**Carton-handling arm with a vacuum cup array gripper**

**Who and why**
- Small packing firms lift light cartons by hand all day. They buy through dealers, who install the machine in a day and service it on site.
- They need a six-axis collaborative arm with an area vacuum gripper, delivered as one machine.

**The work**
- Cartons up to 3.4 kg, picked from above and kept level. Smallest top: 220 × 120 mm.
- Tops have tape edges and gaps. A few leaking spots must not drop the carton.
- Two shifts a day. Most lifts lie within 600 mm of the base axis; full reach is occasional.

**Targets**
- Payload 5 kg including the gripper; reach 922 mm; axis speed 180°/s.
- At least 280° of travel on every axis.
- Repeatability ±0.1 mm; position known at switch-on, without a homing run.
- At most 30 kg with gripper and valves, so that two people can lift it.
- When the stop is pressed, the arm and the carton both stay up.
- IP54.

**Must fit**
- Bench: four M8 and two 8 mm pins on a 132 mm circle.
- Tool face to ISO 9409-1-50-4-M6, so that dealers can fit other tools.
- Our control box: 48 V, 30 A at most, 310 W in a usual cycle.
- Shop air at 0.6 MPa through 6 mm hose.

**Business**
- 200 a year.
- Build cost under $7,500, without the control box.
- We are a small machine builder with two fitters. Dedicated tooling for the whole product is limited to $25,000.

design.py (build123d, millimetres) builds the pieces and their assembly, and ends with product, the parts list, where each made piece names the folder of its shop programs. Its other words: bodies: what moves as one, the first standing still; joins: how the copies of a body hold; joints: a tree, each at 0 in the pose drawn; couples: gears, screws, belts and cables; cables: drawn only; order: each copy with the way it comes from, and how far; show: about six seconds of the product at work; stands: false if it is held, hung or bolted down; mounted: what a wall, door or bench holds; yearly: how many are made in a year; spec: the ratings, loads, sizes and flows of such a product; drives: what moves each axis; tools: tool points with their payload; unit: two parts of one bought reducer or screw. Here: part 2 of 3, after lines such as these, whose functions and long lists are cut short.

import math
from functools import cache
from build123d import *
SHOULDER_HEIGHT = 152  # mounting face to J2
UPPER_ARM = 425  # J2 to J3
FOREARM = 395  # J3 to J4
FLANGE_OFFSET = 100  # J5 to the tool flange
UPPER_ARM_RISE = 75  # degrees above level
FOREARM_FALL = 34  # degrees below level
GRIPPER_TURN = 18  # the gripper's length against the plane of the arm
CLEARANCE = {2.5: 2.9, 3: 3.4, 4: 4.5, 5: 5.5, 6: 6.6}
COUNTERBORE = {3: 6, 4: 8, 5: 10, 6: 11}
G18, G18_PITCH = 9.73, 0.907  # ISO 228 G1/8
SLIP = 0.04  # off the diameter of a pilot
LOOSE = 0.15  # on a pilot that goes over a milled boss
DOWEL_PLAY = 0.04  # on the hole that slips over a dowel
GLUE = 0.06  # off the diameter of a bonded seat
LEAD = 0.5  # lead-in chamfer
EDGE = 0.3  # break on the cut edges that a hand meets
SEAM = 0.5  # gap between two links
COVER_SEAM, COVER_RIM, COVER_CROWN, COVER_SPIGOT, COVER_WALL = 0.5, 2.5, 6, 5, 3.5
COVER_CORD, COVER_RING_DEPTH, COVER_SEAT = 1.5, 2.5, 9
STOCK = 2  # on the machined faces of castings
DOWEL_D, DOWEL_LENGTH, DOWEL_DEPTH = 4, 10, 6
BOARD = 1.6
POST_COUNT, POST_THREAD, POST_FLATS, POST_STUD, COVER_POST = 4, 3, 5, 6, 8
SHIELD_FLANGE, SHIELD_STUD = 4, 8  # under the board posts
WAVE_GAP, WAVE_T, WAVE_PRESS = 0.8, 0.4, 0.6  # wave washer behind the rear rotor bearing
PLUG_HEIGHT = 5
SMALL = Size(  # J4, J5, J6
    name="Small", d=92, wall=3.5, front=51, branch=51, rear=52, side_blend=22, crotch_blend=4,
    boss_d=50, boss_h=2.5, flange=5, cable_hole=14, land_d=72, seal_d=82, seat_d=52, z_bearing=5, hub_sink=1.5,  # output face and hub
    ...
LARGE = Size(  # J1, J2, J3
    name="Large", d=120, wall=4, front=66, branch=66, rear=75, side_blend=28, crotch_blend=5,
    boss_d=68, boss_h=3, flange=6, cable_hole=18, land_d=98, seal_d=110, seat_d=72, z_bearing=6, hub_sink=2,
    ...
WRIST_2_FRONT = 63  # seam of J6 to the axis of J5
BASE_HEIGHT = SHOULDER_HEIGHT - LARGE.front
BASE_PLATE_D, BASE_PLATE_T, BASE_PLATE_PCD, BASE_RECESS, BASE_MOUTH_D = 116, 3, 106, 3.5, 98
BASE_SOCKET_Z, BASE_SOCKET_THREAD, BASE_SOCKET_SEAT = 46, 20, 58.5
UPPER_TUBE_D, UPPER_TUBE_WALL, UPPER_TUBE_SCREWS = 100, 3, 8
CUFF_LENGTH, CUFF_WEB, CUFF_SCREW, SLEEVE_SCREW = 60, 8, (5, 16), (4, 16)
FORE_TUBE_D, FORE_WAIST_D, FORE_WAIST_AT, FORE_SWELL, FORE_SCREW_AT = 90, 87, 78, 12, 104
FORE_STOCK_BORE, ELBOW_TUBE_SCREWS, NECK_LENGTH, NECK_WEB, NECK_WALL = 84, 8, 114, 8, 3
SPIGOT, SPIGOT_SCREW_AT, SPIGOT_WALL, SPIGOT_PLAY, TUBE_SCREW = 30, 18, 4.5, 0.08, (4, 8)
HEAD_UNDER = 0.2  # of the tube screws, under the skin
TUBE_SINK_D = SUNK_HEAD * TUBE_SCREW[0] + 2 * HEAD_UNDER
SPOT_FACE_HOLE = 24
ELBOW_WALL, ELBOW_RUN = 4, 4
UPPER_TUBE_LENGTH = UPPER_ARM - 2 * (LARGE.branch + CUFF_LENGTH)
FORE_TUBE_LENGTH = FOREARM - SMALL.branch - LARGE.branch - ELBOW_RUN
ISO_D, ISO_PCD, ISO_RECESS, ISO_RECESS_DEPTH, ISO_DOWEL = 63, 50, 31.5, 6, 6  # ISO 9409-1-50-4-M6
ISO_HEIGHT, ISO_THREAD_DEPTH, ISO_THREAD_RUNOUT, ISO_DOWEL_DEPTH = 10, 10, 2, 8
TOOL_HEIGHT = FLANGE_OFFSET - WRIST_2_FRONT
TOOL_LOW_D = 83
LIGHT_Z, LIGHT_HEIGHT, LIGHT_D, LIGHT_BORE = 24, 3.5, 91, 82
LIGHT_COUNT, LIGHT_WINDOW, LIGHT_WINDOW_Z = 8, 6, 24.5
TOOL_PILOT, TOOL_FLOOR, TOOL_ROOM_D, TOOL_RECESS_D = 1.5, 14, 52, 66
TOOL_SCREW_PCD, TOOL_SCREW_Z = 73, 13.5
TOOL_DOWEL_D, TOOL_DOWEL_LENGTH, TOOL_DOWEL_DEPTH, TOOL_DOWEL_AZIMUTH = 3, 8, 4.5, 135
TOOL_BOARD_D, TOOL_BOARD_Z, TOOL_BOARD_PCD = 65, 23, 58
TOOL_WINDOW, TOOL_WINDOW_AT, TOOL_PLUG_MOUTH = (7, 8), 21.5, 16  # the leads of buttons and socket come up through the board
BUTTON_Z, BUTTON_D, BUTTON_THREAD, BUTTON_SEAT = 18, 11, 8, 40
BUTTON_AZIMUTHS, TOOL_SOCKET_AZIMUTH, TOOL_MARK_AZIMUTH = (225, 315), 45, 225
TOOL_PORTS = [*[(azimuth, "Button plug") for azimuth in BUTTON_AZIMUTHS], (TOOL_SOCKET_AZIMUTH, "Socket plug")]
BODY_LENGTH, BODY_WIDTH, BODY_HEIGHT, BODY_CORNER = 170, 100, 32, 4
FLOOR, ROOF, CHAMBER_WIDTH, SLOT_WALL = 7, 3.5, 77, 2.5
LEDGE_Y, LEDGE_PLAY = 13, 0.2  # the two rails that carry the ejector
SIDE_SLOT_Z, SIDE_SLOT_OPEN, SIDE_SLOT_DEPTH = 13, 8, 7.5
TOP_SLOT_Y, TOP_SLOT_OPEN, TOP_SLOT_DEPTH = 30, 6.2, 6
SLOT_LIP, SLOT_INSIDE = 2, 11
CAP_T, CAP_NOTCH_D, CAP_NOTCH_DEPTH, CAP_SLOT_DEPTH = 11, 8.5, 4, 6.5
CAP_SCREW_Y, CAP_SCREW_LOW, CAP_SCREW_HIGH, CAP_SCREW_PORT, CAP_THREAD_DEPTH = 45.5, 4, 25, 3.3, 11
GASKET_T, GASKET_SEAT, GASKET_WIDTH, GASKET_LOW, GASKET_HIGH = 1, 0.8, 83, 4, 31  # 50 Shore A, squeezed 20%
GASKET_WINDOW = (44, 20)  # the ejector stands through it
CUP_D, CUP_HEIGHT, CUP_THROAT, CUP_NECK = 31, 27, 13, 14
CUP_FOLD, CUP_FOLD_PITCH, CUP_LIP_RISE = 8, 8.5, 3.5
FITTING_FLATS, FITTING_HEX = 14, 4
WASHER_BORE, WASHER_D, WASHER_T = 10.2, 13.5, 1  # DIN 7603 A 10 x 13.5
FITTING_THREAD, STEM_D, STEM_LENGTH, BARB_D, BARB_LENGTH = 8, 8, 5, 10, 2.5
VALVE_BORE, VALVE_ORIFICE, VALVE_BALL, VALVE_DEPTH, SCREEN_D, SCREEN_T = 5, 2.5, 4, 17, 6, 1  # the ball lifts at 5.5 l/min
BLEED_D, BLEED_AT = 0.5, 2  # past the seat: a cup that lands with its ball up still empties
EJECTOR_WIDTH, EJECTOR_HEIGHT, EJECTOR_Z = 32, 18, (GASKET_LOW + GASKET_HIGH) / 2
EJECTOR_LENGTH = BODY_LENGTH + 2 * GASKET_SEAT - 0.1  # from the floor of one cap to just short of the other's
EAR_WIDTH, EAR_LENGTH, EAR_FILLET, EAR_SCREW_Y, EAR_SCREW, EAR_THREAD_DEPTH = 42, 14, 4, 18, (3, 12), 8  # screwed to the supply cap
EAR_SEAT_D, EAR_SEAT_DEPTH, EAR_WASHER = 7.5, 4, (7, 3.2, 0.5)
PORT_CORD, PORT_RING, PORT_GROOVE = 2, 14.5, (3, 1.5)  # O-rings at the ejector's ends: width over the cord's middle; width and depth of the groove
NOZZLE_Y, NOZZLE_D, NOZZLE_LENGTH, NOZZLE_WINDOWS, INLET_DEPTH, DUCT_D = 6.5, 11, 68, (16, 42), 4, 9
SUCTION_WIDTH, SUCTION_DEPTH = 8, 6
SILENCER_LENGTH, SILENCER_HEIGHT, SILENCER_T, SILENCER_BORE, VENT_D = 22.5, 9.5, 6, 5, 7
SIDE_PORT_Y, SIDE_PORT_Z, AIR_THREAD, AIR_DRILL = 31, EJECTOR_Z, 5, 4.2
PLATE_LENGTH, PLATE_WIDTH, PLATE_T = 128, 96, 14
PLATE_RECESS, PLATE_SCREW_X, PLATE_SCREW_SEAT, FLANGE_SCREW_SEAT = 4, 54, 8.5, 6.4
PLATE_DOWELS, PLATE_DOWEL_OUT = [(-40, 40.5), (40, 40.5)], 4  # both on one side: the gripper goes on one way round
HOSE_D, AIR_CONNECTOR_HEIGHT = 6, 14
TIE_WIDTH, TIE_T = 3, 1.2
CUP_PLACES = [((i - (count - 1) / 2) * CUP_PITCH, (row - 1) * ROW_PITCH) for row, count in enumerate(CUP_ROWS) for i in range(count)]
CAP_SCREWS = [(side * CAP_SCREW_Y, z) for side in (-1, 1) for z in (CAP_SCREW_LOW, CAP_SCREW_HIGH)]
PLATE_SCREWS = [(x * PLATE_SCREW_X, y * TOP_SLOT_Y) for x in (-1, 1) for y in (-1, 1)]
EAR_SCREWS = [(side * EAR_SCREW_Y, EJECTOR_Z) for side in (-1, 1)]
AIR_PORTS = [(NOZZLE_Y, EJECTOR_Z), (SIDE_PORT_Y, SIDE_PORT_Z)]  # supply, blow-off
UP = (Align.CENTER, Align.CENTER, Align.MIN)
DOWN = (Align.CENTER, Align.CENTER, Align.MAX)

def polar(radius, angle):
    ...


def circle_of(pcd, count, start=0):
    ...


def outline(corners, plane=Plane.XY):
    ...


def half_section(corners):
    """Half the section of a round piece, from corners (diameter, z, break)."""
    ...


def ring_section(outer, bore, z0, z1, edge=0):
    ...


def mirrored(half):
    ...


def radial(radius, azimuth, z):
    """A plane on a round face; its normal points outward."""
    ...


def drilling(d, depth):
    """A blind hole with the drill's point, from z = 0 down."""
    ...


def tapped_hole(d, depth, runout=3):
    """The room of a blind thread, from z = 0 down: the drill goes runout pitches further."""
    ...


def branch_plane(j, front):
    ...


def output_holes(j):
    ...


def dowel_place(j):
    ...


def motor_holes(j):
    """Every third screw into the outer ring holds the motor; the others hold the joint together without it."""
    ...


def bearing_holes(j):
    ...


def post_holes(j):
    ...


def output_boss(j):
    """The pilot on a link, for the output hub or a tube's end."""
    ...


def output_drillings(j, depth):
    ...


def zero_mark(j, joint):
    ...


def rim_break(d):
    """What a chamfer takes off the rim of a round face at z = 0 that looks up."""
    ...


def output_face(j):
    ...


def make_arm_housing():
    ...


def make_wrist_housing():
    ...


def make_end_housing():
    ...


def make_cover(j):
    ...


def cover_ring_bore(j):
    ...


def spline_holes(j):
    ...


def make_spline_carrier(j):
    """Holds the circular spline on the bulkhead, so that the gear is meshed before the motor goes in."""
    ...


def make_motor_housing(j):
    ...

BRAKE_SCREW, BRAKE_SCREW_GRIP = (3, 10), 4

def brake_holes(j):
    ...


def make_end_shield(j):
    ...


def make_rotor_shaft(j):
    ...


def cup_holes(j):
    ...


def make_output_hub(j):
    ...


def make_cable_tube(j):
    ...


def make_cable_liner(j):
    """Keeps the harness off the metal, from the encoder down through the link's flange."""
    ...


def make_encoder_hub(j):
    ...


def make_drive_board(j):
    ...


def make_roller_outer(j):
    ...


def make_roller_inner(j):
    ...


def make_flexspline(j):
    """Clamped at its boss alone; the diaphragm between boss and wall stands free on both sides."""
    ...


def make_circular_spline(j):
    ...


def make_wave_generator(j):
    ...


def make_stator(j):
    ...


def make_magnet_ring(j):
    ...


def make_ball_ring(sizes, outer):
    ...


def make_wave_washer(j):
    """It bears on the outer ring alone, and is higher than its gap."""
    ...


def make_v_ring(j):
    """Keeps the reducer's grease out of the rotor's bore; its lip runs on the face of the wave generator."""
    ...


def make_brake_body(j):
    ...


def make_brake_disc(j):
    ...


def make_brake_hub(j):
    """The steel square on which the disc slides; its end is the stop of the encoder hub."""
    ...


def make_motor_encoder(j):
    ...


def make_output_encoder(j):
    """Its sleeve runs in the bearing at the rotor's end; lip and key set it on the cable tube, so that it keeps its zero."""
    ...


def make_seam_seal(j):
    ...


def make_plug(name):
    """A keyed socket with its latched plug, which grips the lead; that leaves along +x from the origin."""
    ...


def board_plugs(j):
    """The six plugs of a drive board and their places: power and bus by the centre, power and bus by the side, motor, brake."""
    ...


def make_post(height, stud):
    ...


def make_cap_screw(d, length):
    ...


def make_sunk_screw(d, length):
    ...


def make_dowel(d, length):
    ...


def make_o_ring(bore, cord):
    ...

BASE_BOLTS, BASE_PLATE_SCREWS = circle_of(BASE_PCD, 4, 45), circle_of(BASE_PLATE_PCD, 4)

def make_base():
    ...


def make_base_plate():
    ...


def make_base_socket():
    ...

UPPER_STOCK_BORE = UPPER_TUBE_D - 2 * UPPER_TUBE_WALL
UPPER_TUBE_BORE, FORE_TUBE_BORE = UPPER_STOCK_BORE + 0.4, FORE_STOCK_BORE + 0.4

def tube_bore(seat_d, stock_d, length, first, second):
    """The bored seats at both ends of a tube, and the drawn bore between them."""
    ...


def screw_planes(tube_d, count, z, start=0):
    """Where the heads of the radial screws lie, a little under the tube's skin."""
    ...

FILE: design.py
def web_corners(j, web):
    """The end that bears on a housing's branch, from the spot face of its screws to its rim, which stays clear."""
    floor = j.boss_h + web
    return [(j.boss_d, floor + STOCK), (j.boss_d, floor), (SPOT_FACE_HOLE, floor), (SPOT_FACE_HOLE, j.boss_h), (j.boss_d + LOOSE, j.boss_h), (j.boss_d + LOOSE, SEAM, 0.3)]


CUFF_FIT, NECK_FIT = UPPER_TUBE_BORE - SPIGOT_PLAY, FORE_TUBE_BORE - SPIGOT_PLAY
CUFF_OUTSIDE = [(LARGE.d, SEAM, EDGE), (LARGE.d, 0.25 * CUFF_LENGTH, -60), (UPPER_TUBE_D, 0.8 * CUFF_LENGTH, -60), (UPPER_TUBE_D, CUFF_LENGTH, EDGE)]
CUFF_INSIDE = [(CUFF_FIT - 2 * SPIGOT_WALL, CUFF_LENGTH + SPIGOT), (CUFF_FIT - 2 * SPIGOT_WALL, CUFF_LENGTH - 2), (UPPER_TUBE_D - 9, 0.8 * CUFF_LENGTH - 1), (LARGE.d - 10, LARGE.boss_h + CUFF_WEB + STOCK, -3)]
CUFF = [*CUFF_OUTSIDE, (CUFF_FIT, CUFF_LENGTH), (CUFF_FIT, CUFF_LENGTH + SPIGOT, 1), *CUFF_INSIDE, *web_corners(LARGE, CUFF_WEB)]
NECK_INSIDE = [(NECK_FIT - 2 * SPIGOT_WALL, NECK_LENGTH), (NECK_FIT - 2 * SPIGOT_WALL, NECK_LENGTH - 20), (NECK_FIT - 2 * NECK_WALL, NECK_LENGTH - 26), (NECK_FIT - 2 * NECK_WALL, SMALL.boss_h + NECK_WEB + STOCK, -3)]
NECK = [(NECK_FIT, SEAM, 0.3), (NECK_FIT, NECK_LENGTH, 1), *NECK_INSIDE, *web_corners(SMALL, NECK_WEB)]
UPPER_TUBE = [(UPPER_TUBE_D, 0, 0.3), (UPPER_TUBE_D, UPPER_TUBE_LENGTH, 0.3), *tube_bore(UPPER_TUBE_BORE, UPPER_STOCK_BORE, UPPER_TUBE_LENGTH, SPIGOT, SPIGOT)]
FORE_TUBE = [(SMALL.d, 0, 0.3), (SMALL.d, 10, -200), (FORE_WAIST_D, FORE_WAIST_AT, -40), (FORE_TUBE_D, FORE_WAIST_AT + FORE_SWELL, -40), (FORE_TUBE_D, FORE_TUBE_LENGTH, 0.3),
             *tube_bore(FORE_TUBE_BORE, FORE_STOCK_BORE, FORE_TUBE_LENGTH, NECK_LENGTH, SPIGOT)]
CUFF_SCREWS = screw_planes(UPPER_TUBE_D, UPPER_TUBE_SCREWS, CUFF_LENGTH + SPIGOT_SCREW_AT)
NECK_SCREWS = screw_planes(FORE_TUBE_D, 2, FORE_SCREW_AT, 90)
ELBOW_SCREWS = screw_planes(FORE_TUBE_D, ELBOW_TUBE_SCREWS, SPIGOT_SCREW_AT)
UPPER_SCREWS = [plane for z in (SPIGOT_SCREW_AT, UPPER_TUBE_LENGTH - SPIGOT_SCREW_AT) for plane in screw_planes(UPPER_TUBE_D, UPPER_TUBE_SCREWS, z)]
FORE_SCREWS = NECK_SCREWS + screw_planes(FORE_TUBE_D, ELBOW_TUBE_SCREWS, FORE_TUBE_LENGTH - SPIGOT_SCREW_AT)


def tube_end(corners, j, web, screws):
    with BuildPart() as part:
        revolve(half_section(corners), Axis.Z)
        with Locations(*[(x, y, j.boss_h) for x, y in output_holes(j)]):
            Cylinder(CLEARANCE[j.out_screw[0]] / 2, web, align=UP, mode=Mode.SUBTRACT)
        with Locations((*dowel_place(j), j.boss_h)):
            Cylinder(DOWEL_D / 2 + 0.05, web, align=UP, mode=Mode.SUBTRACT)
        with Locations(*screws):
            Cylinder(TUBE_SCREW[0] / 2, 12, align=DOWN, mode=Mode.SUBTRACT)
    return part.part


def make_arm_cuff():
    return tube_end(CUFF, LARGE, CUFF_WEB, CUFF_SCREWS)


def make_forearm_sleeve():
    return tube_end(NECK, SMALL, NECK_WEB, NECK_SCREWS)


def arm_tube(corners, screws):
    with BuildPart() as part:
        revolve(half_section(corners), Axis.Z)
        with Locations(*[plane.offset(HEAD_UNDER) for plane in screws]):
            CounterSinkHole(CLEARANCE[TUBE_SCREW[0]] / 2, TUBE_SINK_D / 2, 8, 90)
    return part.part


def make_upper_arm_tube():
    return arm_tube(UPPER_TUBE, UPPER_SCREWS)


def make_forearm_tube():
    return arm_tube(FORE_TUBE, FORE_SCREWS)


ELBOW_MOUTH = Plane(origin=(LARGE.branch + ELBOW_RUN, 0, -LARGE.branch), x_dir=(0, 0, -1), z_dir=(1, 0, 0))
ELBOW_BORE = NECK_FIT - 2 * SPIGOT_WALL


@cache
def elbow_bend(start_d, end_d):
    """A quarter bend from the output face of J3 to the forearm, narrowing on its way."""
    bend = LARGE.branch
    with BuildPart() as part:
        for angle in range(0, 91, 10):
            share = (1 - math.cos(math.radians(2 * angle))) / 2
            x, z = polar(bend, angle)
            with BuildSketch(Plane(origin=(bend - x, 0, -z), x_dir=(x, 0, z), z_dir=(z, 0, -x))):
                Circle((start_d + (end_d - start_d) * share) / 2)
        loft()
    return part.part


@cache
def elbow_room():
    with BuildPart() as room:
        add(elbow_bend(LARGE.d - 2 * ELBOW_WALL - 1, ELBOW_BORE))
        Box(2 * LARGE.d, 2 * LARGE.d, 2 * LARGE.flange, mode=Mode.SUBTRACT)
        fillet(faces().filter_by(Axis.Z).edges(), 3)
        with Locations(ELBOW_MOUTH.offset(-ELBOW_RUN)):
            Cylinder(ELBOW_BORE / 2, ELBOW_RUN + SPIGOT, align=UP, rotation=(0, 0, 180))
    return room.part


@cache
def elbow_spigot():
    with BuildPart() as part:
        revolve(half_section([(0, -ELBOW_RUN), (FORE_TUBE_D, -ELBOW_RUN), (FORE_TUBE_D, 0, EDGE), (NECK_FIT, 0), (NECK_FIT, SPIGOT, 1), (0, SPIGOT)]), Axis.Z)
    return part.part


def make_elbow():
    with BuildPart() as part:
        add(elbow_bend(LARGE.d, FORE_TUBE_D))
        with Locations(ELBOW_MOUTH):
            add(elbow_spigot(), rotation=(0, 0, 180))
        add(elbow_room(), mode=Mode.SUBTRACT)
        add(rim_break(LARGE.d), mode=Mode.SUBTRACT)
        add(output_face(LARGE))
        Cylinder(LARGE.cable_hole / 2, 2 * LARGE.flange, mode=Mode.SUBTRACT)
        add(output_drillings(LARGE, LARGE.boss_h + LARGE.flange), mode=Mode.SUBTRACT)
        add(zero_mark(LARGE, "J3"), mode=Mode.SUBTRACT)
        with Locations(*[ELBOW_MOUTH.location * plane.location for plane in ELBOW_SCREWS]):
            Cylinder(TUBE_SCREW[0] / 2, 12, align=DOWN, mode=Mode.SUBTRACT)
    return part.part


# ================================================================ tool end
LIGHT_TOP = LIGHT_Z + LIGHT_HEIGHT
TOOL_LAND = LIGHT_TOP + TOOL_PILOT
TOOL_ROOF = TOOL_LAND + 3
TOOL_SCREW, TOOL_BOARD_SCREW, TOOL_THREAD_DEPTH, TOOL_BOARD_THREAD = (3, 20), (2.5, 6), 5.3, 5.5
TOOL_SCREWS, TOOL_DOWEL_PLACE = circle_of(TOOL_SCREW_PCD, 4), polar(TOOL_SCREW_PCD / 2, TOOL_DOWEL_AZIMUTH)
TOOL_BOARD_SCREWS = circle_of(TOOL_BOARD_PCD, 4)
LIGHT_AZIMUTHS = [360 * (i + 0.5) / LIGHT_COUNT for i in range(LIGHT_COUNT)]
ISO_HOLES, ISO_DOWEL_PLACE = circle_of(ISO_PCD, 4, 45), (0, ISO_PCD / 2)
TOOL_HUB = [(LIGHT_BORE, LIGHT_TOP, LEAD), (LIGHT_D, LIGHT_TOP, EDGE), (SMALL.d, TOOL_HEIGHT, EDGE), *[(d, TOOL_HEIGHT + z, *edge) for d, z, *edge in output_boss(SMALL)],
            (SMALL.cable_hole, TOOL_ROOF), (TOOL_RECESS_D, TOOL_ROOF), (TOOL_RECESS_D, TOOL_LAND), (LIGHT_BORE, TOOL_LAND)]
TOOL_FLANGE = [(0, ISO_RECESS_DEPTH), (ISO_RECESS, ISO_RECESS_DEPTH), (ISO_RECESS, 0, LEAD), (ISO_D - SLIP, 0, LEAD), (ISO_D - SLIP, ISO_HEIGHT), (TOOL_LOW_D, ISO_HEIGHT, -1), (LIGHT_D - 1, LIGHT_Z),
               (LIGHT_BORE - SLIP, LIGHT_Z), (LIGHT_BORE - SLIP, TOOL_LAND, LEAD), (TOOL_RECESS_D, TOOL_LAND), (TOOL_RECESS_D, TOOL_BOARD_Z), (TOOL_ROOM_D, TOOL_BOARD_Z), (TOOL_ROOM_D, TOOL_FLOOR), (0, TOOL_FLOOR)]
LIGHT_RING_TOP = LIGHT_TOP - 0.15  # the screws clamp metal on metal, and sealant fills this gap
LIGHT_RING = [(LIGHT_BORE + 0.15, LIGHT_Z), (LIGHT_D - 1, LIGHT_Z), (LIGHT_D, LIGHT_RING_TOP), (LIGHT_BORE + 0.15, LIGHT_RING_TOP)]
TOOL_MARK_WIDTH, TOOL_MARK_LENGTH = 2, 2.5


def make_tool_hub():
    with BuildPart() as part:
        revolve(half_section(TOOL_HUB), Axis.Z)
        with Locations((0, 0, TOOL_HEIGHT)):
            add(output_drillings(SMALL, TOOL_HEIGHT + SMALL.boss_h - TOOL_ROOF), mode=Mode.SUBTRACT)
        with Locations(*[Location((x, y, TOOL_LAND), (180, 0, 0)) for x, y in TOOL_SCREWS]):
            add(tapped_hole(TOOL_SCREW[0], TOOL_THREAD_DEPTH), mode=Mode.SUBTRACT)
        with Locations(Location((*TOOL_DOWEL_PLACE, TOOL_LAND), (180, 0, 0))):
            add(drilling(TOOL_DOWEL_D, TOOL_DOWEL_DEPTH), mode=Mode.SUBTRACT)
        with Locations((*polar(SMALL.d / 2, TOOL_MARK_AZIMUTH), TOOL_HEIGHT)):
            Cylinder(TOOL_MARK_WIDTH / 2, TOOL_MARK_LENGTH, align=DOWN, mode=Mode.SUBTRACT)
    return part.part


def make_tool_flange():
    with BuildPart() as part:
        revolve(half_section(TOOL_FLANGE), Axis.Z)
        with Locations(*[Location((x, y, 0), (180, 0, 0)) for x, y in ISO_HOLES]):
            add(tapped_hole(6, ISO_THREAD_DEPTH, ISO_THREAD_RUNOUT), mode=Mode.SUBTRACT)
        with Locations(ISO_DOWEL_PLACE):
            Cylinder(ISO_DOWEL / 2 + 0.01, ISO_DOWEL_DEPTH, align=UP, mode=Mode.SUBTRACT)
        with Locations(*[Location((x, y, ISO_HEIGHT), (180, 0, 0)) for x, y in TOOL_SCREWS]):
            CounterBoreHole(CLEARANCE[TOOL_SCREW[0]] / 2, COUNTERBORE[TOOL_SCREW[0]] / 2, TOOL_SCREW_Z - ISO_HEIGHT, TOOL_HEIGHT)
        with Locations((*TOOL_DOWEL_PLACE, TOOL_LAND)):
            add(drilling(TOOL_DOWEL_D + DOWEL_PLAY, TOOL_DOWEL_DEPTH), mode=Mode.SUBTRACT)
        with Locations(*[(x, y, TOOL_BOARD_Z) for x, y in TOOL_BOARD_SCREWS]):
            add(tapped_hole(TOOL_BOARD_SCREW[0], TOOL_BOARD_THREAD), mode=Mode.SUBTRACT)
        with Locations(*[Rot(0, 0, a) * Pos((TOOL_RECESS_D + LIGHT_BORE) / 4, 0, LIGHT_WINDOW_Z) for a in LIGHT_AZIMUTHS]):
            Box(12, LIGHT_WINDOW, 8, align=UP, mode=Mode.SUBTRACT)
        with Locations(*[radial(BUTTON_SEAT, a, BUTTON_Z) for a in (*BUTTON_AZIMUTHS, TOOL_SOCKET_AZIMUTH)]):
            Cylinder(BUTTON_D / 2, 8, align=UP, mode=Mode.SUBTRACT)
            Cylinder(BUTTON_THREAD / 2, BUTTON_SEAT - TOOL_ROOM_D / 2 + 1, align=DOWN, mode=Mode.SUBTRACT)
    return part.part


def make_light_ring():
    with BuildPart() as part:
        revolve(half_section(LIGHT_RING), Axis.Z)
    return part.part


def make_tool_board():
    with BuildPart() as part:
        Cylinder(TOOL_BOARD_D / 2, BOARD, align=UP)
        with Locations(*TOOL_BOARD_SCREWS):
            Hole(1.35)
        with BuildSketch():
            with Locations(*[Rot(0, 0, azimuth) * Pos(TOOL_WINDOW_AT, 0) for azimuth, _ in TOOL_PORTS]):
                RectangleRounded(*TOOL_WINDOW, 2)
        extrude(amount=BOARD, mode=Mode.SUBTRACT)
    return part.part


def make_tool_plug():
    with BuildPart() as part:
        Box(5, 10, 6, align=UP)
        Box(3.5, 8, 7, align=UP)
    return part.part


def tool_plug_place(azimuth):
    return Rot(0, 0, azimuth) * Pos(TOOL_PLUG_MOUTH, 0, TOOL_BOARD_Z + BOARD + PLUG_HEIGHT / 2)


def make_button():
    with BuildPart() as part:
        revolve(half_section([(0, -11), (6, -11), (6, -7), (BUTTON_THREAD, -7), (BUTTON_THREAD, 0), (BUTTON_D - 0.6, 0), (BUTTON_D - 0.6, 2, -0.6), (7.6, 2), (7.6, 1.4), (7, 1.4), (7, 3, -1.2), (0, 3)]), Axis.Z)
    return part.part


def make_tool_socket():  # M8, 8 poles
    with BuildPart() as part:
        revolve(half_section([(0, -11), (6, -11), (6, -7), (BUTTON_THREAD, -7), (BUTTON_THREAD, 0), (BUTTON_D - 0.6, 0), (BUTTON_D - 0.6, 3, 0.3), (8, 3), (8, 10, 0.3), (6, 10), (6, 5), (0, 5)]), Axis.Z)
    return part.part


# ================================================================ gripper
def profile_outside():
    y, top, low, high = BODY_WIDTH / 2, BODY_HEIGHT, SIDE_SLOT_Z - SIDE_SLOT_OPEN / 2, SIDE_SLOT_Z + SIDE_SLOT_OPEN / 2
    lip, back, under, over = y - SLOT_LIP, y - SIDE_SLOT_DEPTH, SIDE_SLOT_Z - SLOT_INSIDE / 2, SIDE_SLOT_Z + SLOT_INSIDE / 2
    side_slot = [(y, low), (lip, low), (lip, under), (back, under), (back, over), (lip, over), (lip, high), (y, high)]
    half = [(TOP_SLOT_OPEN / 2, top), (TOP_SLOT_OPEN / 2, top - SLOT_LIP), (SLOT_INSIDE / 2, top - SLOT_LIP), (SLOT_INSIDE / 2, top - TOP_SLOT_DEPTH)]
    top_slot = [(TOP_SLOT_Y + u, z) for u, z in mirrored(half)]
    return mirrored([(y, 0, -0.5), *[(*p, -0.4) for p in side_slot], (y, top, -BODY_CORNER), *[(*p, -0.4) for p in top_slot]])


def profile_chamber():
    y, step, low = CHAMBER_WIDTH / 2, TOP_SLOT_Y - SLOT_INSIDE / 2 - SLOT_WALL, BODY_HEIGHT - TOP_SLOT_DEPTH - SLOT_WALL
    bed = EJECTOR_Z - EJECTOR_HEIGHT / 2 - LEDGE_PLAY
    ledge = [(LEDGE_Y, FLOOR, -0.5), (LEDGE_Y, bed, -0.5), (LEDGE_Y + SLOT_WALL, bed, -0.5), (LEDGE_Y + SLOT_WALL, FLOOR, -0.5)]
    return mirrored([*ledge, (y, FLOOR, -2), (y, low, -2), (step, low, -2), (step, BODY_HEIGHT - ROOF, -0.5)])


def make_profile():
    with BuildPart() as part:
        extrude(outline(profile_outside(), Plane.YZ), BODY_LENGTH / 2, both=True)
        extrude(outline(profile_chamber(), Plane.YZ), BODY_LENGTH / 2, both=True, mode=Mode.SUBTRACT)
        with BuildSketch(Plane.YZ):
            with Locations(*CAP_SCREWS):
                Circle(CAP_SCREW_PORT / 2)
        extrude(amount=BODY_LENGTH / 2, both=True, mode=Mode.SUBTRACT)
        with Locations(*[Location((end * BODY_LENGTH / 2, y, z), (0, end * 90, 0)) for end in (-1, 1) for y, z in CAP_SCREWS]):
            Cylinder(2, CAP_THREAD_DEPTH, align=DOWN, mode=Mode.SUBTRACT)
        with Locations(*CUP_PLACES):
            Cylinder(G18 / 2, FLOOR, align=UP, mode=Mode.SUBTRACT)
        with Locations(*[(x, y, BODY_HEIGHT) for x, y in PLATE_DOWELS]):
            add(drilling(DOWEL_D + DOWEL_PLAY, PLATE_DOWEL_OUT + 1.5), mode=Mode.SUBTRACT)
    return part.part


# The caps and their gaskets lie in x (across the gripper) and y (up); z runs outward from the end of the profile.
def cap_outline(slotted):
    x, low, high = BODY_WIDTH / 2, SIDE_SLOT_Z - SIDE_SLOT_OPEN / 2, SIDE_SLOT_Z + SIDE_SLOT_OPEN / 2
    notch = [(x, low), (x - CAP_SLOT_DEPTH, low, -3), (x - CAP_SLOT_DEPTH, high, -3), (x, high)] if slotted else []
    return mirrored([(x, 0, -0.5), *notch, (x, BODY_HEIGHT, -BODY_CORNER)])


def gasket_outline(play=0):
    return mirrored([(GASKET_WIDTH / 2 - play, GASKET_LOW + play, play - 3.5), (GASKET_WIDTH / 2 - play, GASKET_HIGH - play, play - 3.5)])


@cache
def cap_notches():
    """Seats of the cap screws, open to the side; the lower ones also to the underside."""
    with BuildSketch() as sketch:
        with Locations(*CAP_SCREWS):
            Circle(CAP_NOTCH_D / 2)
        for side in (-1, 1):
            with Locations((side * (CAP_SCREW_Y + 5), CAP_SCREW_HIGH)):
                Rectangle(10, 7)
            with Locations((side * (CAP_SCREW_Y + 3.5), -2)):
                Rectangle(7 + CAP_NOTCH_D, 2 * (CAP_SCREW_LOW + 2))
            with Locations((side * (CAP_SCREW_Y + 5), CAP_SCREW_LOW - 2)):
                Rectangle(10, 7)
    return sketch.sketch


def port_ring_sketch(grow):
    """The course of the O-ring round the ejector's two bores, grown by so much a side."""
    with BuildSketch() as sketch:
        with Locations((0, EJECTOR_Z)):
            SlotCenterToCenter(2 * NOZZLE_Y, PORT_RING + 2 * grow)
    return sketch.sketch


def cap_blank(slotted):
    width, depth = PORT_GROOVE
    with BuildPart() as part:
        extrude(outline(cap_outline(slotted)), CAP_T, dir=(0, 0, 1))
        extrude(outline(gasket_outline()), GASKET_SEAT, dir=(0, 0, 1), mode=Mode.SUBTRACT)
        extrude(port_ring_sketch(width / 2) - port_ring_sketch(-width / 2), GASKET_SEAT + depth, dir=(0, 0, 1), mode=Mode.SUBTRACT)
        extrude(Plane.XY.offset(CAP_T - CAP_NOTCH_DEPTH) * cap_notches(), CAP_NOTCH_DEPTH, mode=Mode.SUBTRACT)
        with Locations(*[(x, y, CAP_T) for x, y in CAP_SCREWS]):
            Hole(CLEARANCE[4] / 2)
    return part.part


NOZZLES = [(side * NOZZLE_Y, EJECTOR_Z) for side in (-1, 1)]
AIR_THREAD_DEPTH, AIR_PORT_DEPTH = 7, 17


def make_supply_cap():
    with BuildPart() as part:
        add(cap_blank(False))
        with Locations((SIDE_PORT_Y, SIDE_PORT_Z, CAP_T)):  # sensor port G1/8
            Hole(G18 / 2)
        with Locations(*[(x, y, CAP_T) for x, y in EAR_SCREWS]):
            CounterBoreHole(CLEARANCE[EAR_SCREW[0]] / 2, EAR_SEAT_D / 2, EAR_SEAT_DEPTH)
        for y, z in AIR_PORTS:
            with Locations(Location((-y, BODY_HEIGHT, CAP_T / 2), (-90, 0, 0))):
                add(tapped_hole(AIR_THREAD, AIR_THREAD_DEPTH), mode=Mode.SUBTRACT)
                add(drilling(AIR_DRILL, AIR_PORT_DEPTH), mode=Mode.SUBTRACT)
            with Locations((-y, z, 0)):
                Cylinder(AIR_DRILL / 2, CAP_T / 2, align=UP, mode=Mode.SUBTRACT)
    return part.part


def make_exhaust_cap():
    with BuildPart() as part:
        add(cap_blank(True))
        with BuildSketch():
            with Locations((0, EJECTOR_Z)):
                SlotOverall(SILENCER_LENGTH, SILENCER_HEIGHT)
        extrude(amount=GASKET_SEAT + SILENCER_T, mode=Mode.SUBTRACT)
        with Locations(*[(x, y, CAP_T) for x, y in NOZZLES]):
            Hole(VENT_D / 2)
    return part.part


def make_gasket():  # the same whichever way it is laid
    with BuildPart() as part:
        with BuildSketch():
            add(outline(gasket_outline(0.4)))
            with Locations((0, EJECTOR_Z)):
                RectangleRounded(*GASKET_WINDOW, 1, mode=Mode.SUBTRACT)
            with Locations((-SIDE_PORT_Y, SIDE_PORT_Z), (SIDE_PORT_Y, SIDE_PORT_Z)):
                Circle(4, mode=Mode.SUBTRACT)
        extrude(amount=GASKET_T)
    return part.part


def make_silencer():
    with BuildPart() as part:
        with BuildSketch():
            SlotOverall(SILENCER_LENGTH, SILENCER_HEIGHT)
            with Locations((-NOZZLE_Y, 0), (NOZZLE_Y, 0)):
                Circle(SILENCER_BORE / 2, mode=Mode.SUBTRACT)
        extrude(amount=SILENCER_T)
    return part.part


def make_port_ring():
    with BuildPart() as part:
        with BuildSketch(Plane.YZ.offset(-NOZZLE_Y)):
            with Locations((EJECTOR_Z + PORT_RING / 2, 0)):
                Circle(PORT_CORD / 2)
        sweep(path=port_ring_sketch(0).wire())
    return part.part


def ejector_outline():
    side, ear = EJECTOR_WIDTH / 2, EAR_WIDTH / 2
    half = [(0, ear), (EAR_LENGTH, ear), (EAR_LENGTH, side, -EAR_FILLET), (EJECTOR_LENGTH, side)]
    return half + [(x, -y, *edge) for x, y, *edge in reversed(half)]


def make_ejector_housing():  # x from the supply end, whose ears take the air's thrust
    with BuildPart() as part:
        extrude(outline(ejector_outline()), EJECTOR_HEIGHT / 2, both=True)
        with Locations(*[Location((0, y, 0), (0, -90, 0)) for y, _ in EAR_SCREWS]):
            add(tapped_hole(EAR_SCREW[0], EAR_THREAD_DEPTH), mode=Mode.SUBTRACT)
        with BuildSketch(Plane.YZ):
            SlotOverall(2 * NOZZLE_Y + NOZZLE_D, NOZZLE_D)
        extrude(amount=INLET_DEPTH, mode=Mode.SUBTRACT)
        with Locations(*[Location((0, y, 0), (0, -90, 0)) for y, _ in NOZZLES]):
            Hole(NOZZLE_D / 2, INLET_DEPTH + NOZZLE_LENGTH)
            Hole(DUCT_D / 2, EJECTOR_LENGTH)
        with Locations(*[(INLET_DEPTH + x, 0, -EJECTOR_HEIGHT / 2) for x in NOZZLE_WINDOWS]):
            Box(SUCTION_WIDTH, EAR_WIDTH, SUCTION_DEPTH, align=UP, mode=Mode.SUBTRACT)
    return part.part


def make_ear_washer():
    with BuildPart() as part:
        revolve(ring_section(*EAR_WASHER[:2], 0, EAR_WASHER[2]), Axis.Z)
    return part.part


def make_nozzle_cartridge():  # two stages
    a, b = NOZZLE_WINDOWS
    d, waist = NOZZLE_D + 0.02, NOZZLE_D - 1.5
    outside = [(d, 0, LEAD), (d, a - 6), (waist, a - 5), (waist, a + 5), (d, a + 6), (d, b - 6), (waist, b - 5), (waist, b + 5), (d, b + 6), (d, NOZZLE_LENGTH, LEAD)]
    inside = [(7, NOZZLE_LENGTH), (5, b + 3), (7, b + 2), (7, b - 2), (3.6, b - 2), (2.6, a + 3), (7, a + 2), (7, a - 2), (1.6, a - 2), (1.2, a - 6), (6, 4), (6, 0)]
    with BuildPart() as part:
        revolve(half_section(outside + inside), Axis.Z)
        with Locations(*[Location((0, 0, z), (0, 90, 0)) for z in NOZZLE_WINDOWS]):
            Cylinder(1.8, NOZZLE_D, mode=Mode.SUBTRACT)
    return part.part


def make_air_connector():
    with BuildPart() as part:
        top = AIR_CONNECTOR_HEIGHT
        revolve(half_section([(2.6, -5), (AIR_THREAD, -5, LEAD), (AIR_THREAD, 0), (10, 0), (10, top - 3, LEAD), (8, top - 3), (8, top - 1.5), (10, top - 1.5), (10, top), (HOSE_D + 0.1, top), (HOSE_D + 0.1, 1), (2.6, 1)]), Axis.Z)
    return part.part


def make_port_plug():  # DIN 906 G1/8
    with BuildPart() as part:
        Cylinder(G18 / 2, 8, align=DOWN)
        with BuildSketch():
            RegularPolygon(2.5, 6, major_radius=False)
        extrude(amount=-4, mode=Mode.SUBTRACT)
    return part.part


def make_slot_nut():
    with BuildPart() as part:
        Box(12, SLOT_INSIDE - 1.2, TOP_SLOT_DEPTH - SLOT_LIP - 0.4, align=DOWN)
        Box(12, TOP_SLOT_OPEN - 0.3, SLOT_LIP - 0.5, align=UP)
        Hole(2.5)
    return part.part


def plate_outline():
    return mirrored([(PLATE_LENGTH / 2, side * PLATE_WIDTH / 2, EDGE) for side in (-1, 1)])

def make_adapter_plate():
    with BuildPart() as part:
        extrude(outline(plate_outline()), PLATE_T, dir=(0, 0, 1))
        with Locations((0, 0, PLATE_T)):  # takes the ISO 9409-1-50-4-M6 flange
            Hole(ISO_D / 2, PLATE_RECESS)
        chamfer(faces().sort_by(Axis.Z)[-1].inner_wires()[0].edges(), LEAD)
        with Locations(*[Location((x, y, 0), (180, 0, 0)) for x, y in ISO_HOLES]):
            CounterBoreHole(CLEARANCE[6] / 2, COUNTERBORE[6] / 2, FLANGE_SCREW_SEAT)
        with Locations(ISO_DOWEL_PLACE):
            Hole(ISO_DOWEL / 2)
        with Locations(*PLATE_DOWELS):
            Hole(DOWEL_D / 2)
        with Locations(*[(x, y, PLATE_T) for x, y in PLATE_SCREWS]):
            CounterBoreHole(CLEARANCE[5] / 2, COUNTERBORE[5] / 2, PLATE_T - PLATE_SCREW_SEAT)
        chamfer(faces().sort_by(Axis.Z)[-1].edges().filter_by(GeomType.CIRCLE).filter_by(lambda e: math.isclose(2 * e.radius, COUNTERBORE[5])), EDGE)
    return part.part


def cup_sides():
    """Outside and inside of the cup, from the lip up: two and a half folds."""
    fold_1, fold_2 = CUP_FOLD, CUP_FOLD + CUP_FOLD_PITCH
    waist_1, waist_2, seat = CUP_LIP_RISE, CUP_FOLD + CUP_FOLD_PITCH / 2, CUP_HEIGHT - STEM_LENGTH
    outside = [(CUP_D - 0.5, 0), (CUP_D - 0.5, 0.6), (CUP_THROAT + 1.5, waist_1 + 0.2, -0.5), (CUP_D + 3, fold_1, -1.3), (CUP_THROAT + 1.5, waist_2, -0.5), (CUP_D + 3, fold_2, -1.3), (CUP_NECK, seat - 0.5, -2.5), (CUP_NECK, CUP_HEIGHT)]
    inside = [(CUP_D - 2, 0), (CUP_THROAT - 3.5, waist_1 + 0.2, -1.5), (CUP_D - 1.2, fold_1, -0.3), (CUP_THROAT - 3, waist_2, -1.5), (CUP_D - 1.2, fold_2, -0.3), (BARB_D + 0.4, seat - 2), (BARB_D + 0.4, seat), (STEM_D - 0.4, seat), (STEM_D - 0.4, CUP_HEIGHT)]
    return outside, inside


def make_cup():
    outside, inside = cup_sides()
    with BuildPart() as part:
        revolve(half_section(outside + inside[::-1]), Axis.Z)
    return part.part


FITTING_TIP = -FITTING_HEX - STEM_LENGTH - BARB_LENGTH
FITTING_RELIEF, FITTING_RELIEF_D = 1.5, 8.3
FITTING_CORNERS = FITTING_FLATS / math.cos(math.radians(30))
FITTING = [(SCREEN_D, FITTING_TIP), (STEM_D, FITTING_TIP), (BARB_D, FITTING_TIP + BARB_LENGTH - 0.5), (BARB_D, FITTING_TIP + BARB_LENGTH), (STEM_D, FITTING_TIP + BARB_LENGTH), (STEM_D, -FITTING_HEX),
           (FITTING_FLATS, -FITTING_HEX), (FITTING_CORNERS + 0.2, 0.7 - FITTING_HEX), (FITTING_CORNERS + 0.2, -0.7), (FITTING_FLATS, 0), (FITTING_RELIEF_D, 0), (FITTING_RELIEF_D, FITTING_RELIEF), (G18, FITTING_RELIEF), (G18, FITTING_THREAD, 0.8),
           (VALVE_ORIFICE, FITTING_THREAD), (VALVE_ORIFICE, FITTING_TIP + VALVE_DEPTH + 0.45), (VALVE_BORE, FITTING_TIP + VALVE_DEPTH), (VALVE_BORE, FITTING_TIP + SCREEN_T), (SCREEN_D, FITTING_TIP + SCREEN_T)]


def make_cup_fitting():  # G1/8, with the seat of a ball check valve
    with BuildPart() as part:
        revolve(half_section(FITTING), Axis.Z)
        with BuildSketch():
            RegularPolygon(FITTING_FLATS / 2, 6, major_radius=False)
        extrude(amount=20, both=True, mode=Mode.INTERSECT)
        with Locations((BLEED_AT, 0, FITTING_THREAD)):
            Hole(BLEED_D / 2, FITTING_THREAD - FITTING_TIP - VALVE_DEPTH)
    return part.part


def make_fitting_seal():
    with BuildPart() as part:
        revolve(ring_section(WASHER_D, WASHER_BORE, 0, WASHER_T), Axis.Z)
    return part.part


def make_valve_ball():
    with BuildPart() as part:
        Sphere(VALVE_BALL / 2)
    return part.part


def make_screen():
    with BuildPart() as part:
        Cylinder((SCREEN_D - GLUE) / 2, SCREEN_T, align=UP)
        with PolarLocations(1.6, 5):
            Hole(0.75)
    return part.part


# ================================================================ ties and valves
@cache
def tie_head(tail=0, lean=0):
    """The head of a cable tie on a face at z = 0, and what is left of its tail."""
    with BuildPart() as part:
        Box(5, 5, 4.5, align=UP)
        fillet(edges(), 0.8)
        if tail:
            blade = mirrored([(TIE_WIDTH / 2, 0), (TIE_WIDTH / 2, tail - 4), (0.5, tail)])
            extrude(Pos(0, 0, 3) * Rot(0, lean, 0) * outline(blade, Plane.YZ), TIE_T / 2, both=True)
    return part.part


def make_hose_tie():
    with BuildPart() as part:
        with BuildSketch():
            SlotOverall(2 * HOSE_D + 2 * TIE_T + 0.1, HOSE_D + 2 * TIE_T)
            SlotOverall(2 * HOSE_D - 0.2, HOSE_D - 0.3, mode=Mode.SUBTRACT)
        extrude(amount=TIE_WIDTH / 2, both=True)
        with Locations(Plane.YZ.offset(HOSE_D + 0.6)):
            add(tie_head())
    return part.part


WRIST_TIE_Z, WRIST_TIE_SLANT, WRIST_TIE_SLACK, WRIST_TIE_HEADS = 11.5, 11, 0.8, ((155, 31, 0), (240, 14, -55))  # azimuth of each head, its tail and the lean of that


def make_wrist_tie():
    r, slant = SMALL.d / 2, Rot(0, WRIST_TIE_SLANT, 0)
    with BuildPart() as part:
        with BuildSketch():
            with Locations((WRIST_TIE_SLACK, 0)):
                Circle(r + WRIST_TIE_SLACK + TIE_T)
                Circle(r + WRIST_TIE_SLACK, mode=Mode.SUBTRACT)
        extrude(amount=WRIST_TIE_Z + 2, both=True)
        with Locations(slant):
            Box(2 * SMALL.d, 2 * SMALL.d, TIE_WIDTH, mode=Mode.INTERSECT)
        for azimuth, tail, lean in WRIST_TIE_HEADS:
            z = -polar(r, azimuth)[0] * math.tan(math.radians(WRIST_TIE_SLANT))
            with Locations(radial(r + 0.5, azimuth, z)):
                add(tie_head(tail, lean), rotation=(0, 0, -90))
    return part.part


def make_arm_tie(d):  # round the arm and both hoses
    with BuildPart() as part:
        for grow, mode in ((TIE_T, Mode.ADD), (0, Mode.SUBTRACT)):
            reach, half = d / 2 + HOSE_D + 0.6 + grow, HOSE_D + 0.6 + grow
            with BuildSketch():
                Circle(d / 2 + grow)
                touch = polar(d / 2 + grow, 32)
                Polygon((0, 0), (touch[0], -touch[1]), (reach, -half), (reach, half), touch, align=None)
            extrude(amount=TIE_WIDTH / 2, both=True, mode=mode)
        with Locations(radial(d / 2 + 0.05, 60, 0)):
            add(tie_head())
    return part.part


VALVE_BLOCK, VALVE_PITCH, VALVE_OUTLET = (70, 44, 34), 20, -15


def make_valve_block():
    length, width, height = VALVE_BLOCK
    with BuildPart() as part:
        Box(length, width + 20, 14, align=UP)
        with Locations((0, -VALVE_PITCH / 2, 14), (0, VALVE_PITCH / 2, 14)):
            Box(length - 6, VALVE_PITCH - 2, height - 14, align=UP)
        with Locations((VALVE_OUTLET, -VALVE_PITCH / 2, height), (VALVE_OUTLET, VALVE_PITCH / 2, height)):
            Cylinder(5, 12, align=UP)
        with Locations(Location((length / 2, 0, 7), (0, 90, 0))):  # air inlet, a push-in connector for the shop's hose
            Cylinder(6, 16, align=UP)
            Cylinder(HOSE_D / 2 + 0.05, 16, align=UP, mode=Mode.SUBTRACT)
        with Locations(Location((length / 2 - 10, -width / 2 - 10, 7), (90, 0, 0))):  # socket M12 for the solenoids
            Cylinder(6, 12, align=UP)
        with GridLocations(length - 16, width + 10, 2, 2):
            Hole(2.25)
    return part.part


# ================================================================ places
X, Y, Z = Vector(1, 0, 0), Vector(0, 1, 0), Vector(0, 0, 1)
ALONG_UPPER_ARM = Vector(-polar(1, UPPER_ARM_RISE)[0], 0, polar(1, UPPER_ARM_RISE)[1])
ALONG_FOREARM = Vector(-polar(1, FOREARM_FALL)[0], 0, -polar(1, FOREARM_FALL)[1])
SHOULDER = Z * SHOULDER_HEIGHT
ELBOW = SHOULDER + ALONG_UPPER_ARM * UPPER_ARM
WRIST = ELBOW + ALONG_FOREARM * FOREARM
WRIST_STEP = SMALL.front + SMALL.branch
WRIST_CENTRE = WRIST - (X + Y) * WRIST_STEP


def frame(origin, x_dir, z_dir):
    return Plane(origin=origin, x_dir=x_dir, z_dir=z_dir).location


def branch_of(place, j, front=None):
    return place * branch_plane(j, front or j.front).location


DRIVE = {  # the housing's side of each joint
    "J1": frame(Z * BASE_HEIGHT, -Y, Z),
    "J2": frame(SHOULDER - Y * LARGE.branch, ALONG_UPPER_ARM, -Y),
    "J3": frame(ELBOW - Y * LARGE.branch, -ALONG_UPPER_ARM, -Y),
    "J4": frame(WRIST - Y * SMALL.front, -ALONG_FOREARM, Y),
    "J5": frame(WRIST_CENTRE + X * SMALL.branch, Y, X),
    "J6": frame(WRIST_CENTRE - Z * WRIST_2_FRONT, X, Z),
}
TOOL = Pos(WRIST_CENTRE - Z * FLANGE_OFFSET) * Rot(0, 0, GRIPPER_TURN)
OUTPUT = {  # the output's side
    "J1": Pos(0, 0, BASE_HEIGHT),
    "J2": branch_of(DRIVE["J1"], LARGE),
    "J3": frame(ELBOW - Y * LARGE.branch, ALONG_FOREARM, -Y),
    "J4": branch_of(DRIVE["J5"], SMALL),
    "J5": branch_of(DRIVE["J6"], SMALL, WRIST_2_FRONT),
    "J6": TOOL * Pos(0, 0, TOOL_HEIGHT),
}
JOINTS = {LARGE: ("J1", "J2", "J3"), SMALL: ("J4", "J5", "J6")}
SIZE = {name: j for j, names in JOINTS.items() for name in names}
EXTRA = {name: WRIST_2_FRONT - SMALL.front if name == "J6" else 0 for name in SIZE}  # the longer barrel of J6
CUFFS = [branch_of(DRIVE["J2"], LARGE), branch_of(DRIVE["J3"], LARGE)]
NECK_PLACE = branch_of(DRIVE["J4"], SMALL)
UPPER_TUBE_PLACE = CUFFS[0] * Pos(0, 0, CUFF_LENGTH)
TUBE_SCREW_PLACES = [UPPER_TUBE_PLACE * p.location for p in UPPER_SCREWS] + [NECK_PLACE * p.location for p in FORE_SCREWS]
PLATE = TOOL * Pos(0, 0, PLATE_RECESS - PLATE_T)
BODY = PLATE * Pos(0, 0, -BODY_HEIGHT)
SUPPLY_END = BODY * frame((-BODY_LENGTH / 2, 0, 0), -Y, -X)
EXHAUST_END = BODY * frame((BODY_LENGTH / 2, 0, 0), Y, X)
EJECTOR = BODY * Pos(-BODY_LENGTH / 2 - GASKET_SEAT, 0, EJECTOR_Z)
FITTINGS = [BODY * Pos(x, y, -WASHER_T) for x, y in CUP_PLACES]
LIPS = BODY * Pos(0, 0, -WASHER_T - FITTING_HEX - CUP_HEIGHT)
FLIP = Rot(180, 0, 0)
VALVES = Pos(155, 45, 0) * Rot(0, 0, 90)


def at(place, *point):
    return (place * Pos(*point)).position


def way(place, *direction):
    return at(place, *direction) - place.position


def on_drives(j, piece, spots=((0, 0),), z=0):
    return [DRIVE[name] * Pos(x, y, z) * piece for name in JOINTS[j] for x, y in spots]


def on_outputs(j, piece, spots=((0, 0),), z=0):
    return [OUTPUT[name] * Pos(x, y, z) * piece for name in JOINTS[j] for x, y in spots]


def on_covers(names, piece, spots=((0, 0),), z=0):
    return [DRIVE[name] * Pos(x, y, z + EXTRA[name]) * piece for name in names for x, y in spots]


def ball_rings(j, outer):
    return [DRIVE[name] * Pos(0, 0, z) * make_ball_ring(j.ball, outer) for name in JOINTS[j] for z in (j.z_ball, j.z_shield)]


BOARD_PLUGS = [(joint, name, DRIVE[joint] * place) for joint, j in SIZE.items() for name, place in board_plugs(j)]


def plugs(kind):
    return [place * make_plug(kind) for _, name, place in BOARD_PLUGS if name == kind]


# ================================================================ hoses
def around(place, radius, azimuth, z, side):
    """A point of one hose that lies on an arm tube beside the other."""
    return at(place * Rot(0, 0, azimuth), radius + HOSE_D / 2 + 0.3, side * (HOSE_D / 2 + 0.1), z)


FORE_HOSE_AZIMUTH, UPPER_HOSE_AZIMUTH, SHOULDER_HOSE_AZIMUTH = 105, 90, 180
FORE_TIE_AT, UPPER_TIES_AT, SHOULDER_TIE_AT = 245, (40, 135), 136
SHOULDER_LOOP = [("upper arm", 100, -115, 70), ("shoulder", 135, -35, 115), ("shoulder", 30, 45, 165)]  # slack that J2 draws out at the ends of its range
COIL = [  # round the base and under the housing of J2: body, radius, azimuth, height. It draws in or lies slack as J1 turns
    ("shoulder", 78, 102, 84), ("shoulder", 115, 135, 55), ("shoulder", 140, 175, 40), ("base", 150, 270, 30), ("base", 150, 315, 42), ("base", 152, 345, 68),
]
WRIST_PLACE = Pos(WRIST_CENTRE)
ARCH = [  # over the gripper, from the lips: the supply hose with its loop, and the blow-off hose
    [(-107, 37, 123), (-137, 30, 167), (-142, -8, 144), (-117, -15, 97), (-103, 22, 119), (-104, 44, 158), (-115, 38, 219), (-116, 17, 268), (-96, -7, 305), (-64, -17, 326), (-29, -18, 331), (3, -10, 325), (34, 7, 305)],
    [(-97, 38, 127), (-99, 41, 156), (-110, 36, 217), (-112, 17, 263), (-93, -2, 307), (-63, -11, 327), (-30, -13, 334), (0, -5, 327), (27, 8, 305)],
]
TIED = [(5, 10), (1, 6)]  # the points of each hose that the two ties bind


def hose_points(k):
    """From the connector on the supply cap to the valve: (body, point), and a direction where the hose lies on a tube."""
    side, (y, _) = 2 * k - 1, AIR_PORTS[k]
    mouth = at(BODY, -(BODY_LENGTH + CAP_T) / 2, y, BODY_HEIGHT + AIR_CONNECTOR_HEIGHT)
    sag = [(49, 52, 55), (50, 62, 0), (51, 92, -32), (51, 126, -8), (63, 134, 38), (102, 122, 58)]
    return [
        ("tool", mouth - Z * 10), ("tool", mouth + Z * 2),
        *[("tool", at(LIPS, *p)) for p in ARCH[k]],
        *[("forearm", at(WRIST_PLACE, x - 6.4 * k, y, z + 4 * k)) for x, y, z in sag],
        *[("forearm", around(NECK_PLACE, FORE_TUBE_D / 2 + lift, FORE_HOSE_AZIMUTH, z, side), -ALONG_FOREARM) for z, lift in ((60, 3), (150, 0), (FORE_TIE_AT, 0))],
        ("forearm", ELBOW + Vector(-20, -15 - 3.2 * side, 95)),
        ("upper arm", ELBOW + Vector(115, -95 - 3.2 * side, 45)),
        *[("upper arm", around(UPPER_TUBE_PLACE, UPPER_TUBE_D / 2, UPPER_HOSE_AZIMUTH, z, -side), -ALONG_UPPER_ARM) for z in reversed(UPPER_TIES_AT)],
        *[(body, SHOULDER + Vector(x, y, z - HOSE_D * side)) for body, x, y, z in SHOULDER_LOOP],
        *[("shoulder", around(DRIVE["J1"], LARGE.d / 2, SHOULDER_HOSE_AZIMUTH, z, -side), -Z) for z in (SHOULDER_TIE_AT, LARGE.front)],
        *[(body, Vector(*polar(radius + 3.3 * side, azimuth), z)) for body, radius, azimuth, z in COIL],
        *[("base", at(VALVES, VALVE_OUTLET, -side * VALVE_PITCH / 2, VALVE_BLOCK[2] + z), -Z) for z in (18, 12)],
    ]


def smooth(points):
    """Gives each point that has none the direction of the curve through its neighbours."""
    places = [p for _, p, *_ in points]
    steps = [b - a for a, b in zip(places, places[1:])]
    ways = [steps[0], *[a.normalized() * b.length + b.normalized() * a.length for a, b in zip(steps, steps[1:])], steps[-1]]
    return [[body, p, *(given or [w.normalized()])] for (body, p, *given), w in zip(points, ways)]


HOSES = [smooth(hose_points(k)) for k in (0, 1)]


def hose_tie_place(n):
    a, b = (HOSES[k][2 + TIED[k][n]] for k in (0, 1))
    along = (a[2] + b[2]).normalized()
    across = a[1] - b[1] - along * (a[1] - b[1]).dot(along)
    middle = (a[1] + b[1]) / 2
    for point, side in ((a, 1), (b, -1)):
        point[1:] = middle + across.normalized() * side * (HOSE_D / 2 + 0.05), along
    return frame(middle, across, along)


HOSE_TIES = [hose_tie_place(n) for n in (0, 1)]

if __name__ == "__main__":
    L, S = LARGE, SMALL
    cup, fitting, fitting_seal, ball, screen = make_cup(), make_cup_fitting(), make_fitting_seal(), make_valve_ball(), make_screen()
    cuff, gasket, cartridge, connector, slot_nut, button = make_arm_cuff(), make_gasket(), make_nozzle_cartridge(), make_air_connector(), make_slot_nut(), make_button()
    port_ring, ear_washer = make_port_ring(), make_ear_washer()
    dowel, cover_screw, hose_tie, upper_tie = make_dowel(DOWEL_D, DOWEL_LENGTH), make_sunk_screw(POST_THREAD, 8), make_hose_tie(), make_arm_tie(UPPER_TUBE_D)
    assembly = Compound(children=[
        # links
        Pos() * make_base(),  # Base-1
        Pos(0, 0, BASE_RECESS) * FLIP * make_base_plate(),  # Base plate-1
        *[Pos(x, y, BASE_RECESS - BASE_PLATE_T) * FLIP * make_sunk_screw(3, 8) for x, y in BASE_PLATE_SCREWS],  # Base plate screw
        radial(BASE_SOCKET_SEAT, 0, BASE_SOCKET_Z).location * make_base_socket(),  # Base socket-1
        *on_drives(L, make_arm_housing()),  # Arm housing
        *[DRIVE[name] * make_wrist_housing() for name in ("J4", "J5")],  # Wrist housing
        DRIVE["J6"] * make_end_housing(),  # End housing-1
        *[place * cuff for place in CUFFS],  # Arm cuff
        *[place * Pos(x, y, L.boss_h + CUFF_WEB) * make_cap_screw(*CUFF_SCREW) for place in CUFFS for x, y in output_holes(L)],  # Cuff screw
        UPPER_TUBE_PLACE * make_upper_arm_tube(),  # Upper arm tube-1
        OUTPUT["J3"] * make_elbow(),  # Elbow-1
        NECK_PLACE * make_forearm_tube(),  # Forearm tube-1
        NECK_PLACE * make_forearm_sleeve(),  # Forearm sleeve-1
        *[NECK_PLACE * Pos(x, y, S.boss_h + NECK_WEB) * make_cap_screw(*SLEEVE_SCREW) for x, y in output_holes(S)],  # Sleeve screw
        *[place * make_sunk_screw(*TUBE_SCREW) for place in TUBE_SCREW_PLACES],  # Tube screw
        *[place * Pos(*dowel_place(j), j.boss_h - DOWEL_DEPTH) * dowel for place, j in ((CUFFS[0], L), (CUFFS[1], L), (NECK_PLACE, S))],  # Link dowel
        # large joints
        *on_outputs(L, make_dowel(DOWEL_D, L.out_dowel), [dowel_place(L)], L.boss_h - DOWEL_DEPTH),  # Large output dowel
        *on_drives(L, make_seam_seal(L)),  # Large seam seal
        *on_drives(L, make_roller_outer(L)),  # Large output bearing outer
        *on_outputs(L, make_roller_inner(L)),  # Large output bearing inner
        *on_outputs(L, make_flexspline(L)),  # Large flexspline
        *on_outputs(L, make_output_hub(L)),  # Large output hub
        *on_outputs(L, make_cable_tube(L)),  # Large cable tube
        *on_outputs(L, make_cable_liner(L)),  # Large cable liner
        *on_outputs(L, make_v_ring(L)),  # Large grease seal
        *on_outputs(L, make_cap_screw(*L.out_screw), output_holes(L), L.z_screws),  # Large output screw
        *on_outputs(L, make_cap_screw(*L.cup_screw), cup_holes(L), L.z_cup),  # Large flexspline screw
        *on_outputs(L, make_ball_ring(L.tube_ball, False), z=L.z_tube_ball),  # Large tube bearing inner
        *on_outputs(L, make_output_encoder(L)),  # Large output encoder
        *on_drives(L, make_spline_carrier(L)),  # Large spline carrier
        *on_drives(L, make_cap_screw(*L.bearing_screw), bearing_holes(L), L.z_carrier),  # Large bearing screw
        *on_drives(L, make_motor_housing(L)),  # Large motor housing
        *on_drives(L, make_cap_screw(*L.mount_screw), motor_holes(L), L.z_mount),  # Large mount screw
        *on_drives(L, make_circular_spline(L)),  # Large circular spline
        *on_drives(L, make_cap_screw(*L.spline_screw), spline_holes(L), L.z_wall),  # Large spline screw
        *on_drives(L, make_stator(L)),  # Large stator
        *on_drives(L, make_rotor_shaft(L)),  # Large rotor shaft
        *on_drives(L, make_magnet_ring(L)),  # Large rotor
        *on_drives(L, make_wave_generator(L)),  # Large wave generator
        *ball_rings(L, True),  # Large rotor bearing outer
        *ball_rings(L, False),  # Large rotor bearing inner
        *on_drives(L, make_wave_washer(L), z=L.z_shield + L.ball[2] - WAVE_PRESS / 2),  # Large wave washer
        *on_drives(L, make_end_shield(L)),  # Large end shield
        *on_drives(L, make_brake_body(L)),  # Large brake
        *on_drives(L, make_brake_disc(L)),  # Large brake disc
        *on_drives(L, make_brake_hub(L)),  # Large brake hub
        *on_drives(L, make_cap_screw(*BRAKE_SCREW), brake_holes(L), L.z_brake + BRAKE_SCREW_GRIP),  # Large brake screw
        *on_drives(L, make_encoder_hub(L)),  # Large encoder hub
        *on_drives(L, make_ball_ring(L.tube_ball, True), z=L.z_tube_ball),  # Large tube bearing outer
        *on_drives(L, make_motor_encoder(L)),  # Large motor encoder
        *on_drives(L, make_post(L.post, SHIELD_STUD), post_holes(L), L.z_post),  # Large board post
        *on_drives(L, make_drive_board(L), z=L.z_board),  # Large drive board
        *on_drives(L, make_post(COVER_POST, POST_STUD), post_holes(L), L.z_board + BOARD),  # Large cover post
        *on_covers(JOINTS[L], make_o_ring(cover_ring_bore(L), COVER_CORD), z=L.length - COVER_RING_DEPTH),  # Large cover ring
        *on_covers(JOINTS[L], make_cover(L)),  # Large cover
        *on_covers(JOINTS[L], cover_screw, post_holes(L), L.length + COVER_CROWN),  # Large cover screw
        # small joints
        *on_outputs(S, make_dowel(DOWEL_D, S.out_dowel), [dowel_place(S)], S.boss_h - DOWEL_DEPTH),  # Small output dowel
        *on_drives(S, make_seam_seal(S)),  # Small seam seal
        *on_drives(S, make_roller_outer(S)),  # Small output bearing outer
        *on_outputs(S, make_roller_inner(S)),  # Small output bearing inner
        *on_outputs(S, make_flexspline(S)),  # Small flexspline
        *on_outputs(S, make_output_hub(S)),  # Small output hub
        *on_outputs(S, make_cable_tube(S)),  # Small cable tube
        *on_outputs(S, make_cable_liner(S)),  # Small cable liner
        *on_outputs(S, make_v_ring(S)),  # Small grease seal
        *on_outputs(S, make_cap_screw(*S.out_screw), output_holes(S), S.z_screws),  # Small output screw
        *on_outputs(S, make_cap_screw(*S.cup_screw), cup_holes(S), S.z_cup),  # Small flexspline screw
        *on_outputs(S, make_ball_ring(S.tube_ball, False), z=S.z_tube_ball),  # Small tube bearing inner
        *on_outputs(S, make_output_encoder(S)),  # Small output encoder
        *on_drives(S, make_spline_carrier(S)),  # Small spline carrier
        *on_drives(S, make_cap_screw(*S.bearing_screw), bearing_holes(S), S.z_carrier),  # Small bearing screw
        *on_drives(S, make_motor_housing(S)),  # Small motor housing
        *on_drives(S, make_cap_screw(*S.mount_screw), motor_holes(S), S.z_mount),  # Small mount screw
        *on_drives(S, make_circular_spline(S)),  # Small circular spline
        *on_drives(S, make_cap_screw(*S.spline_screw), spline_holes(S), S.z_wall),  # Small spline screw
        *on_drives(S, make_stator(S)),  # Small stator
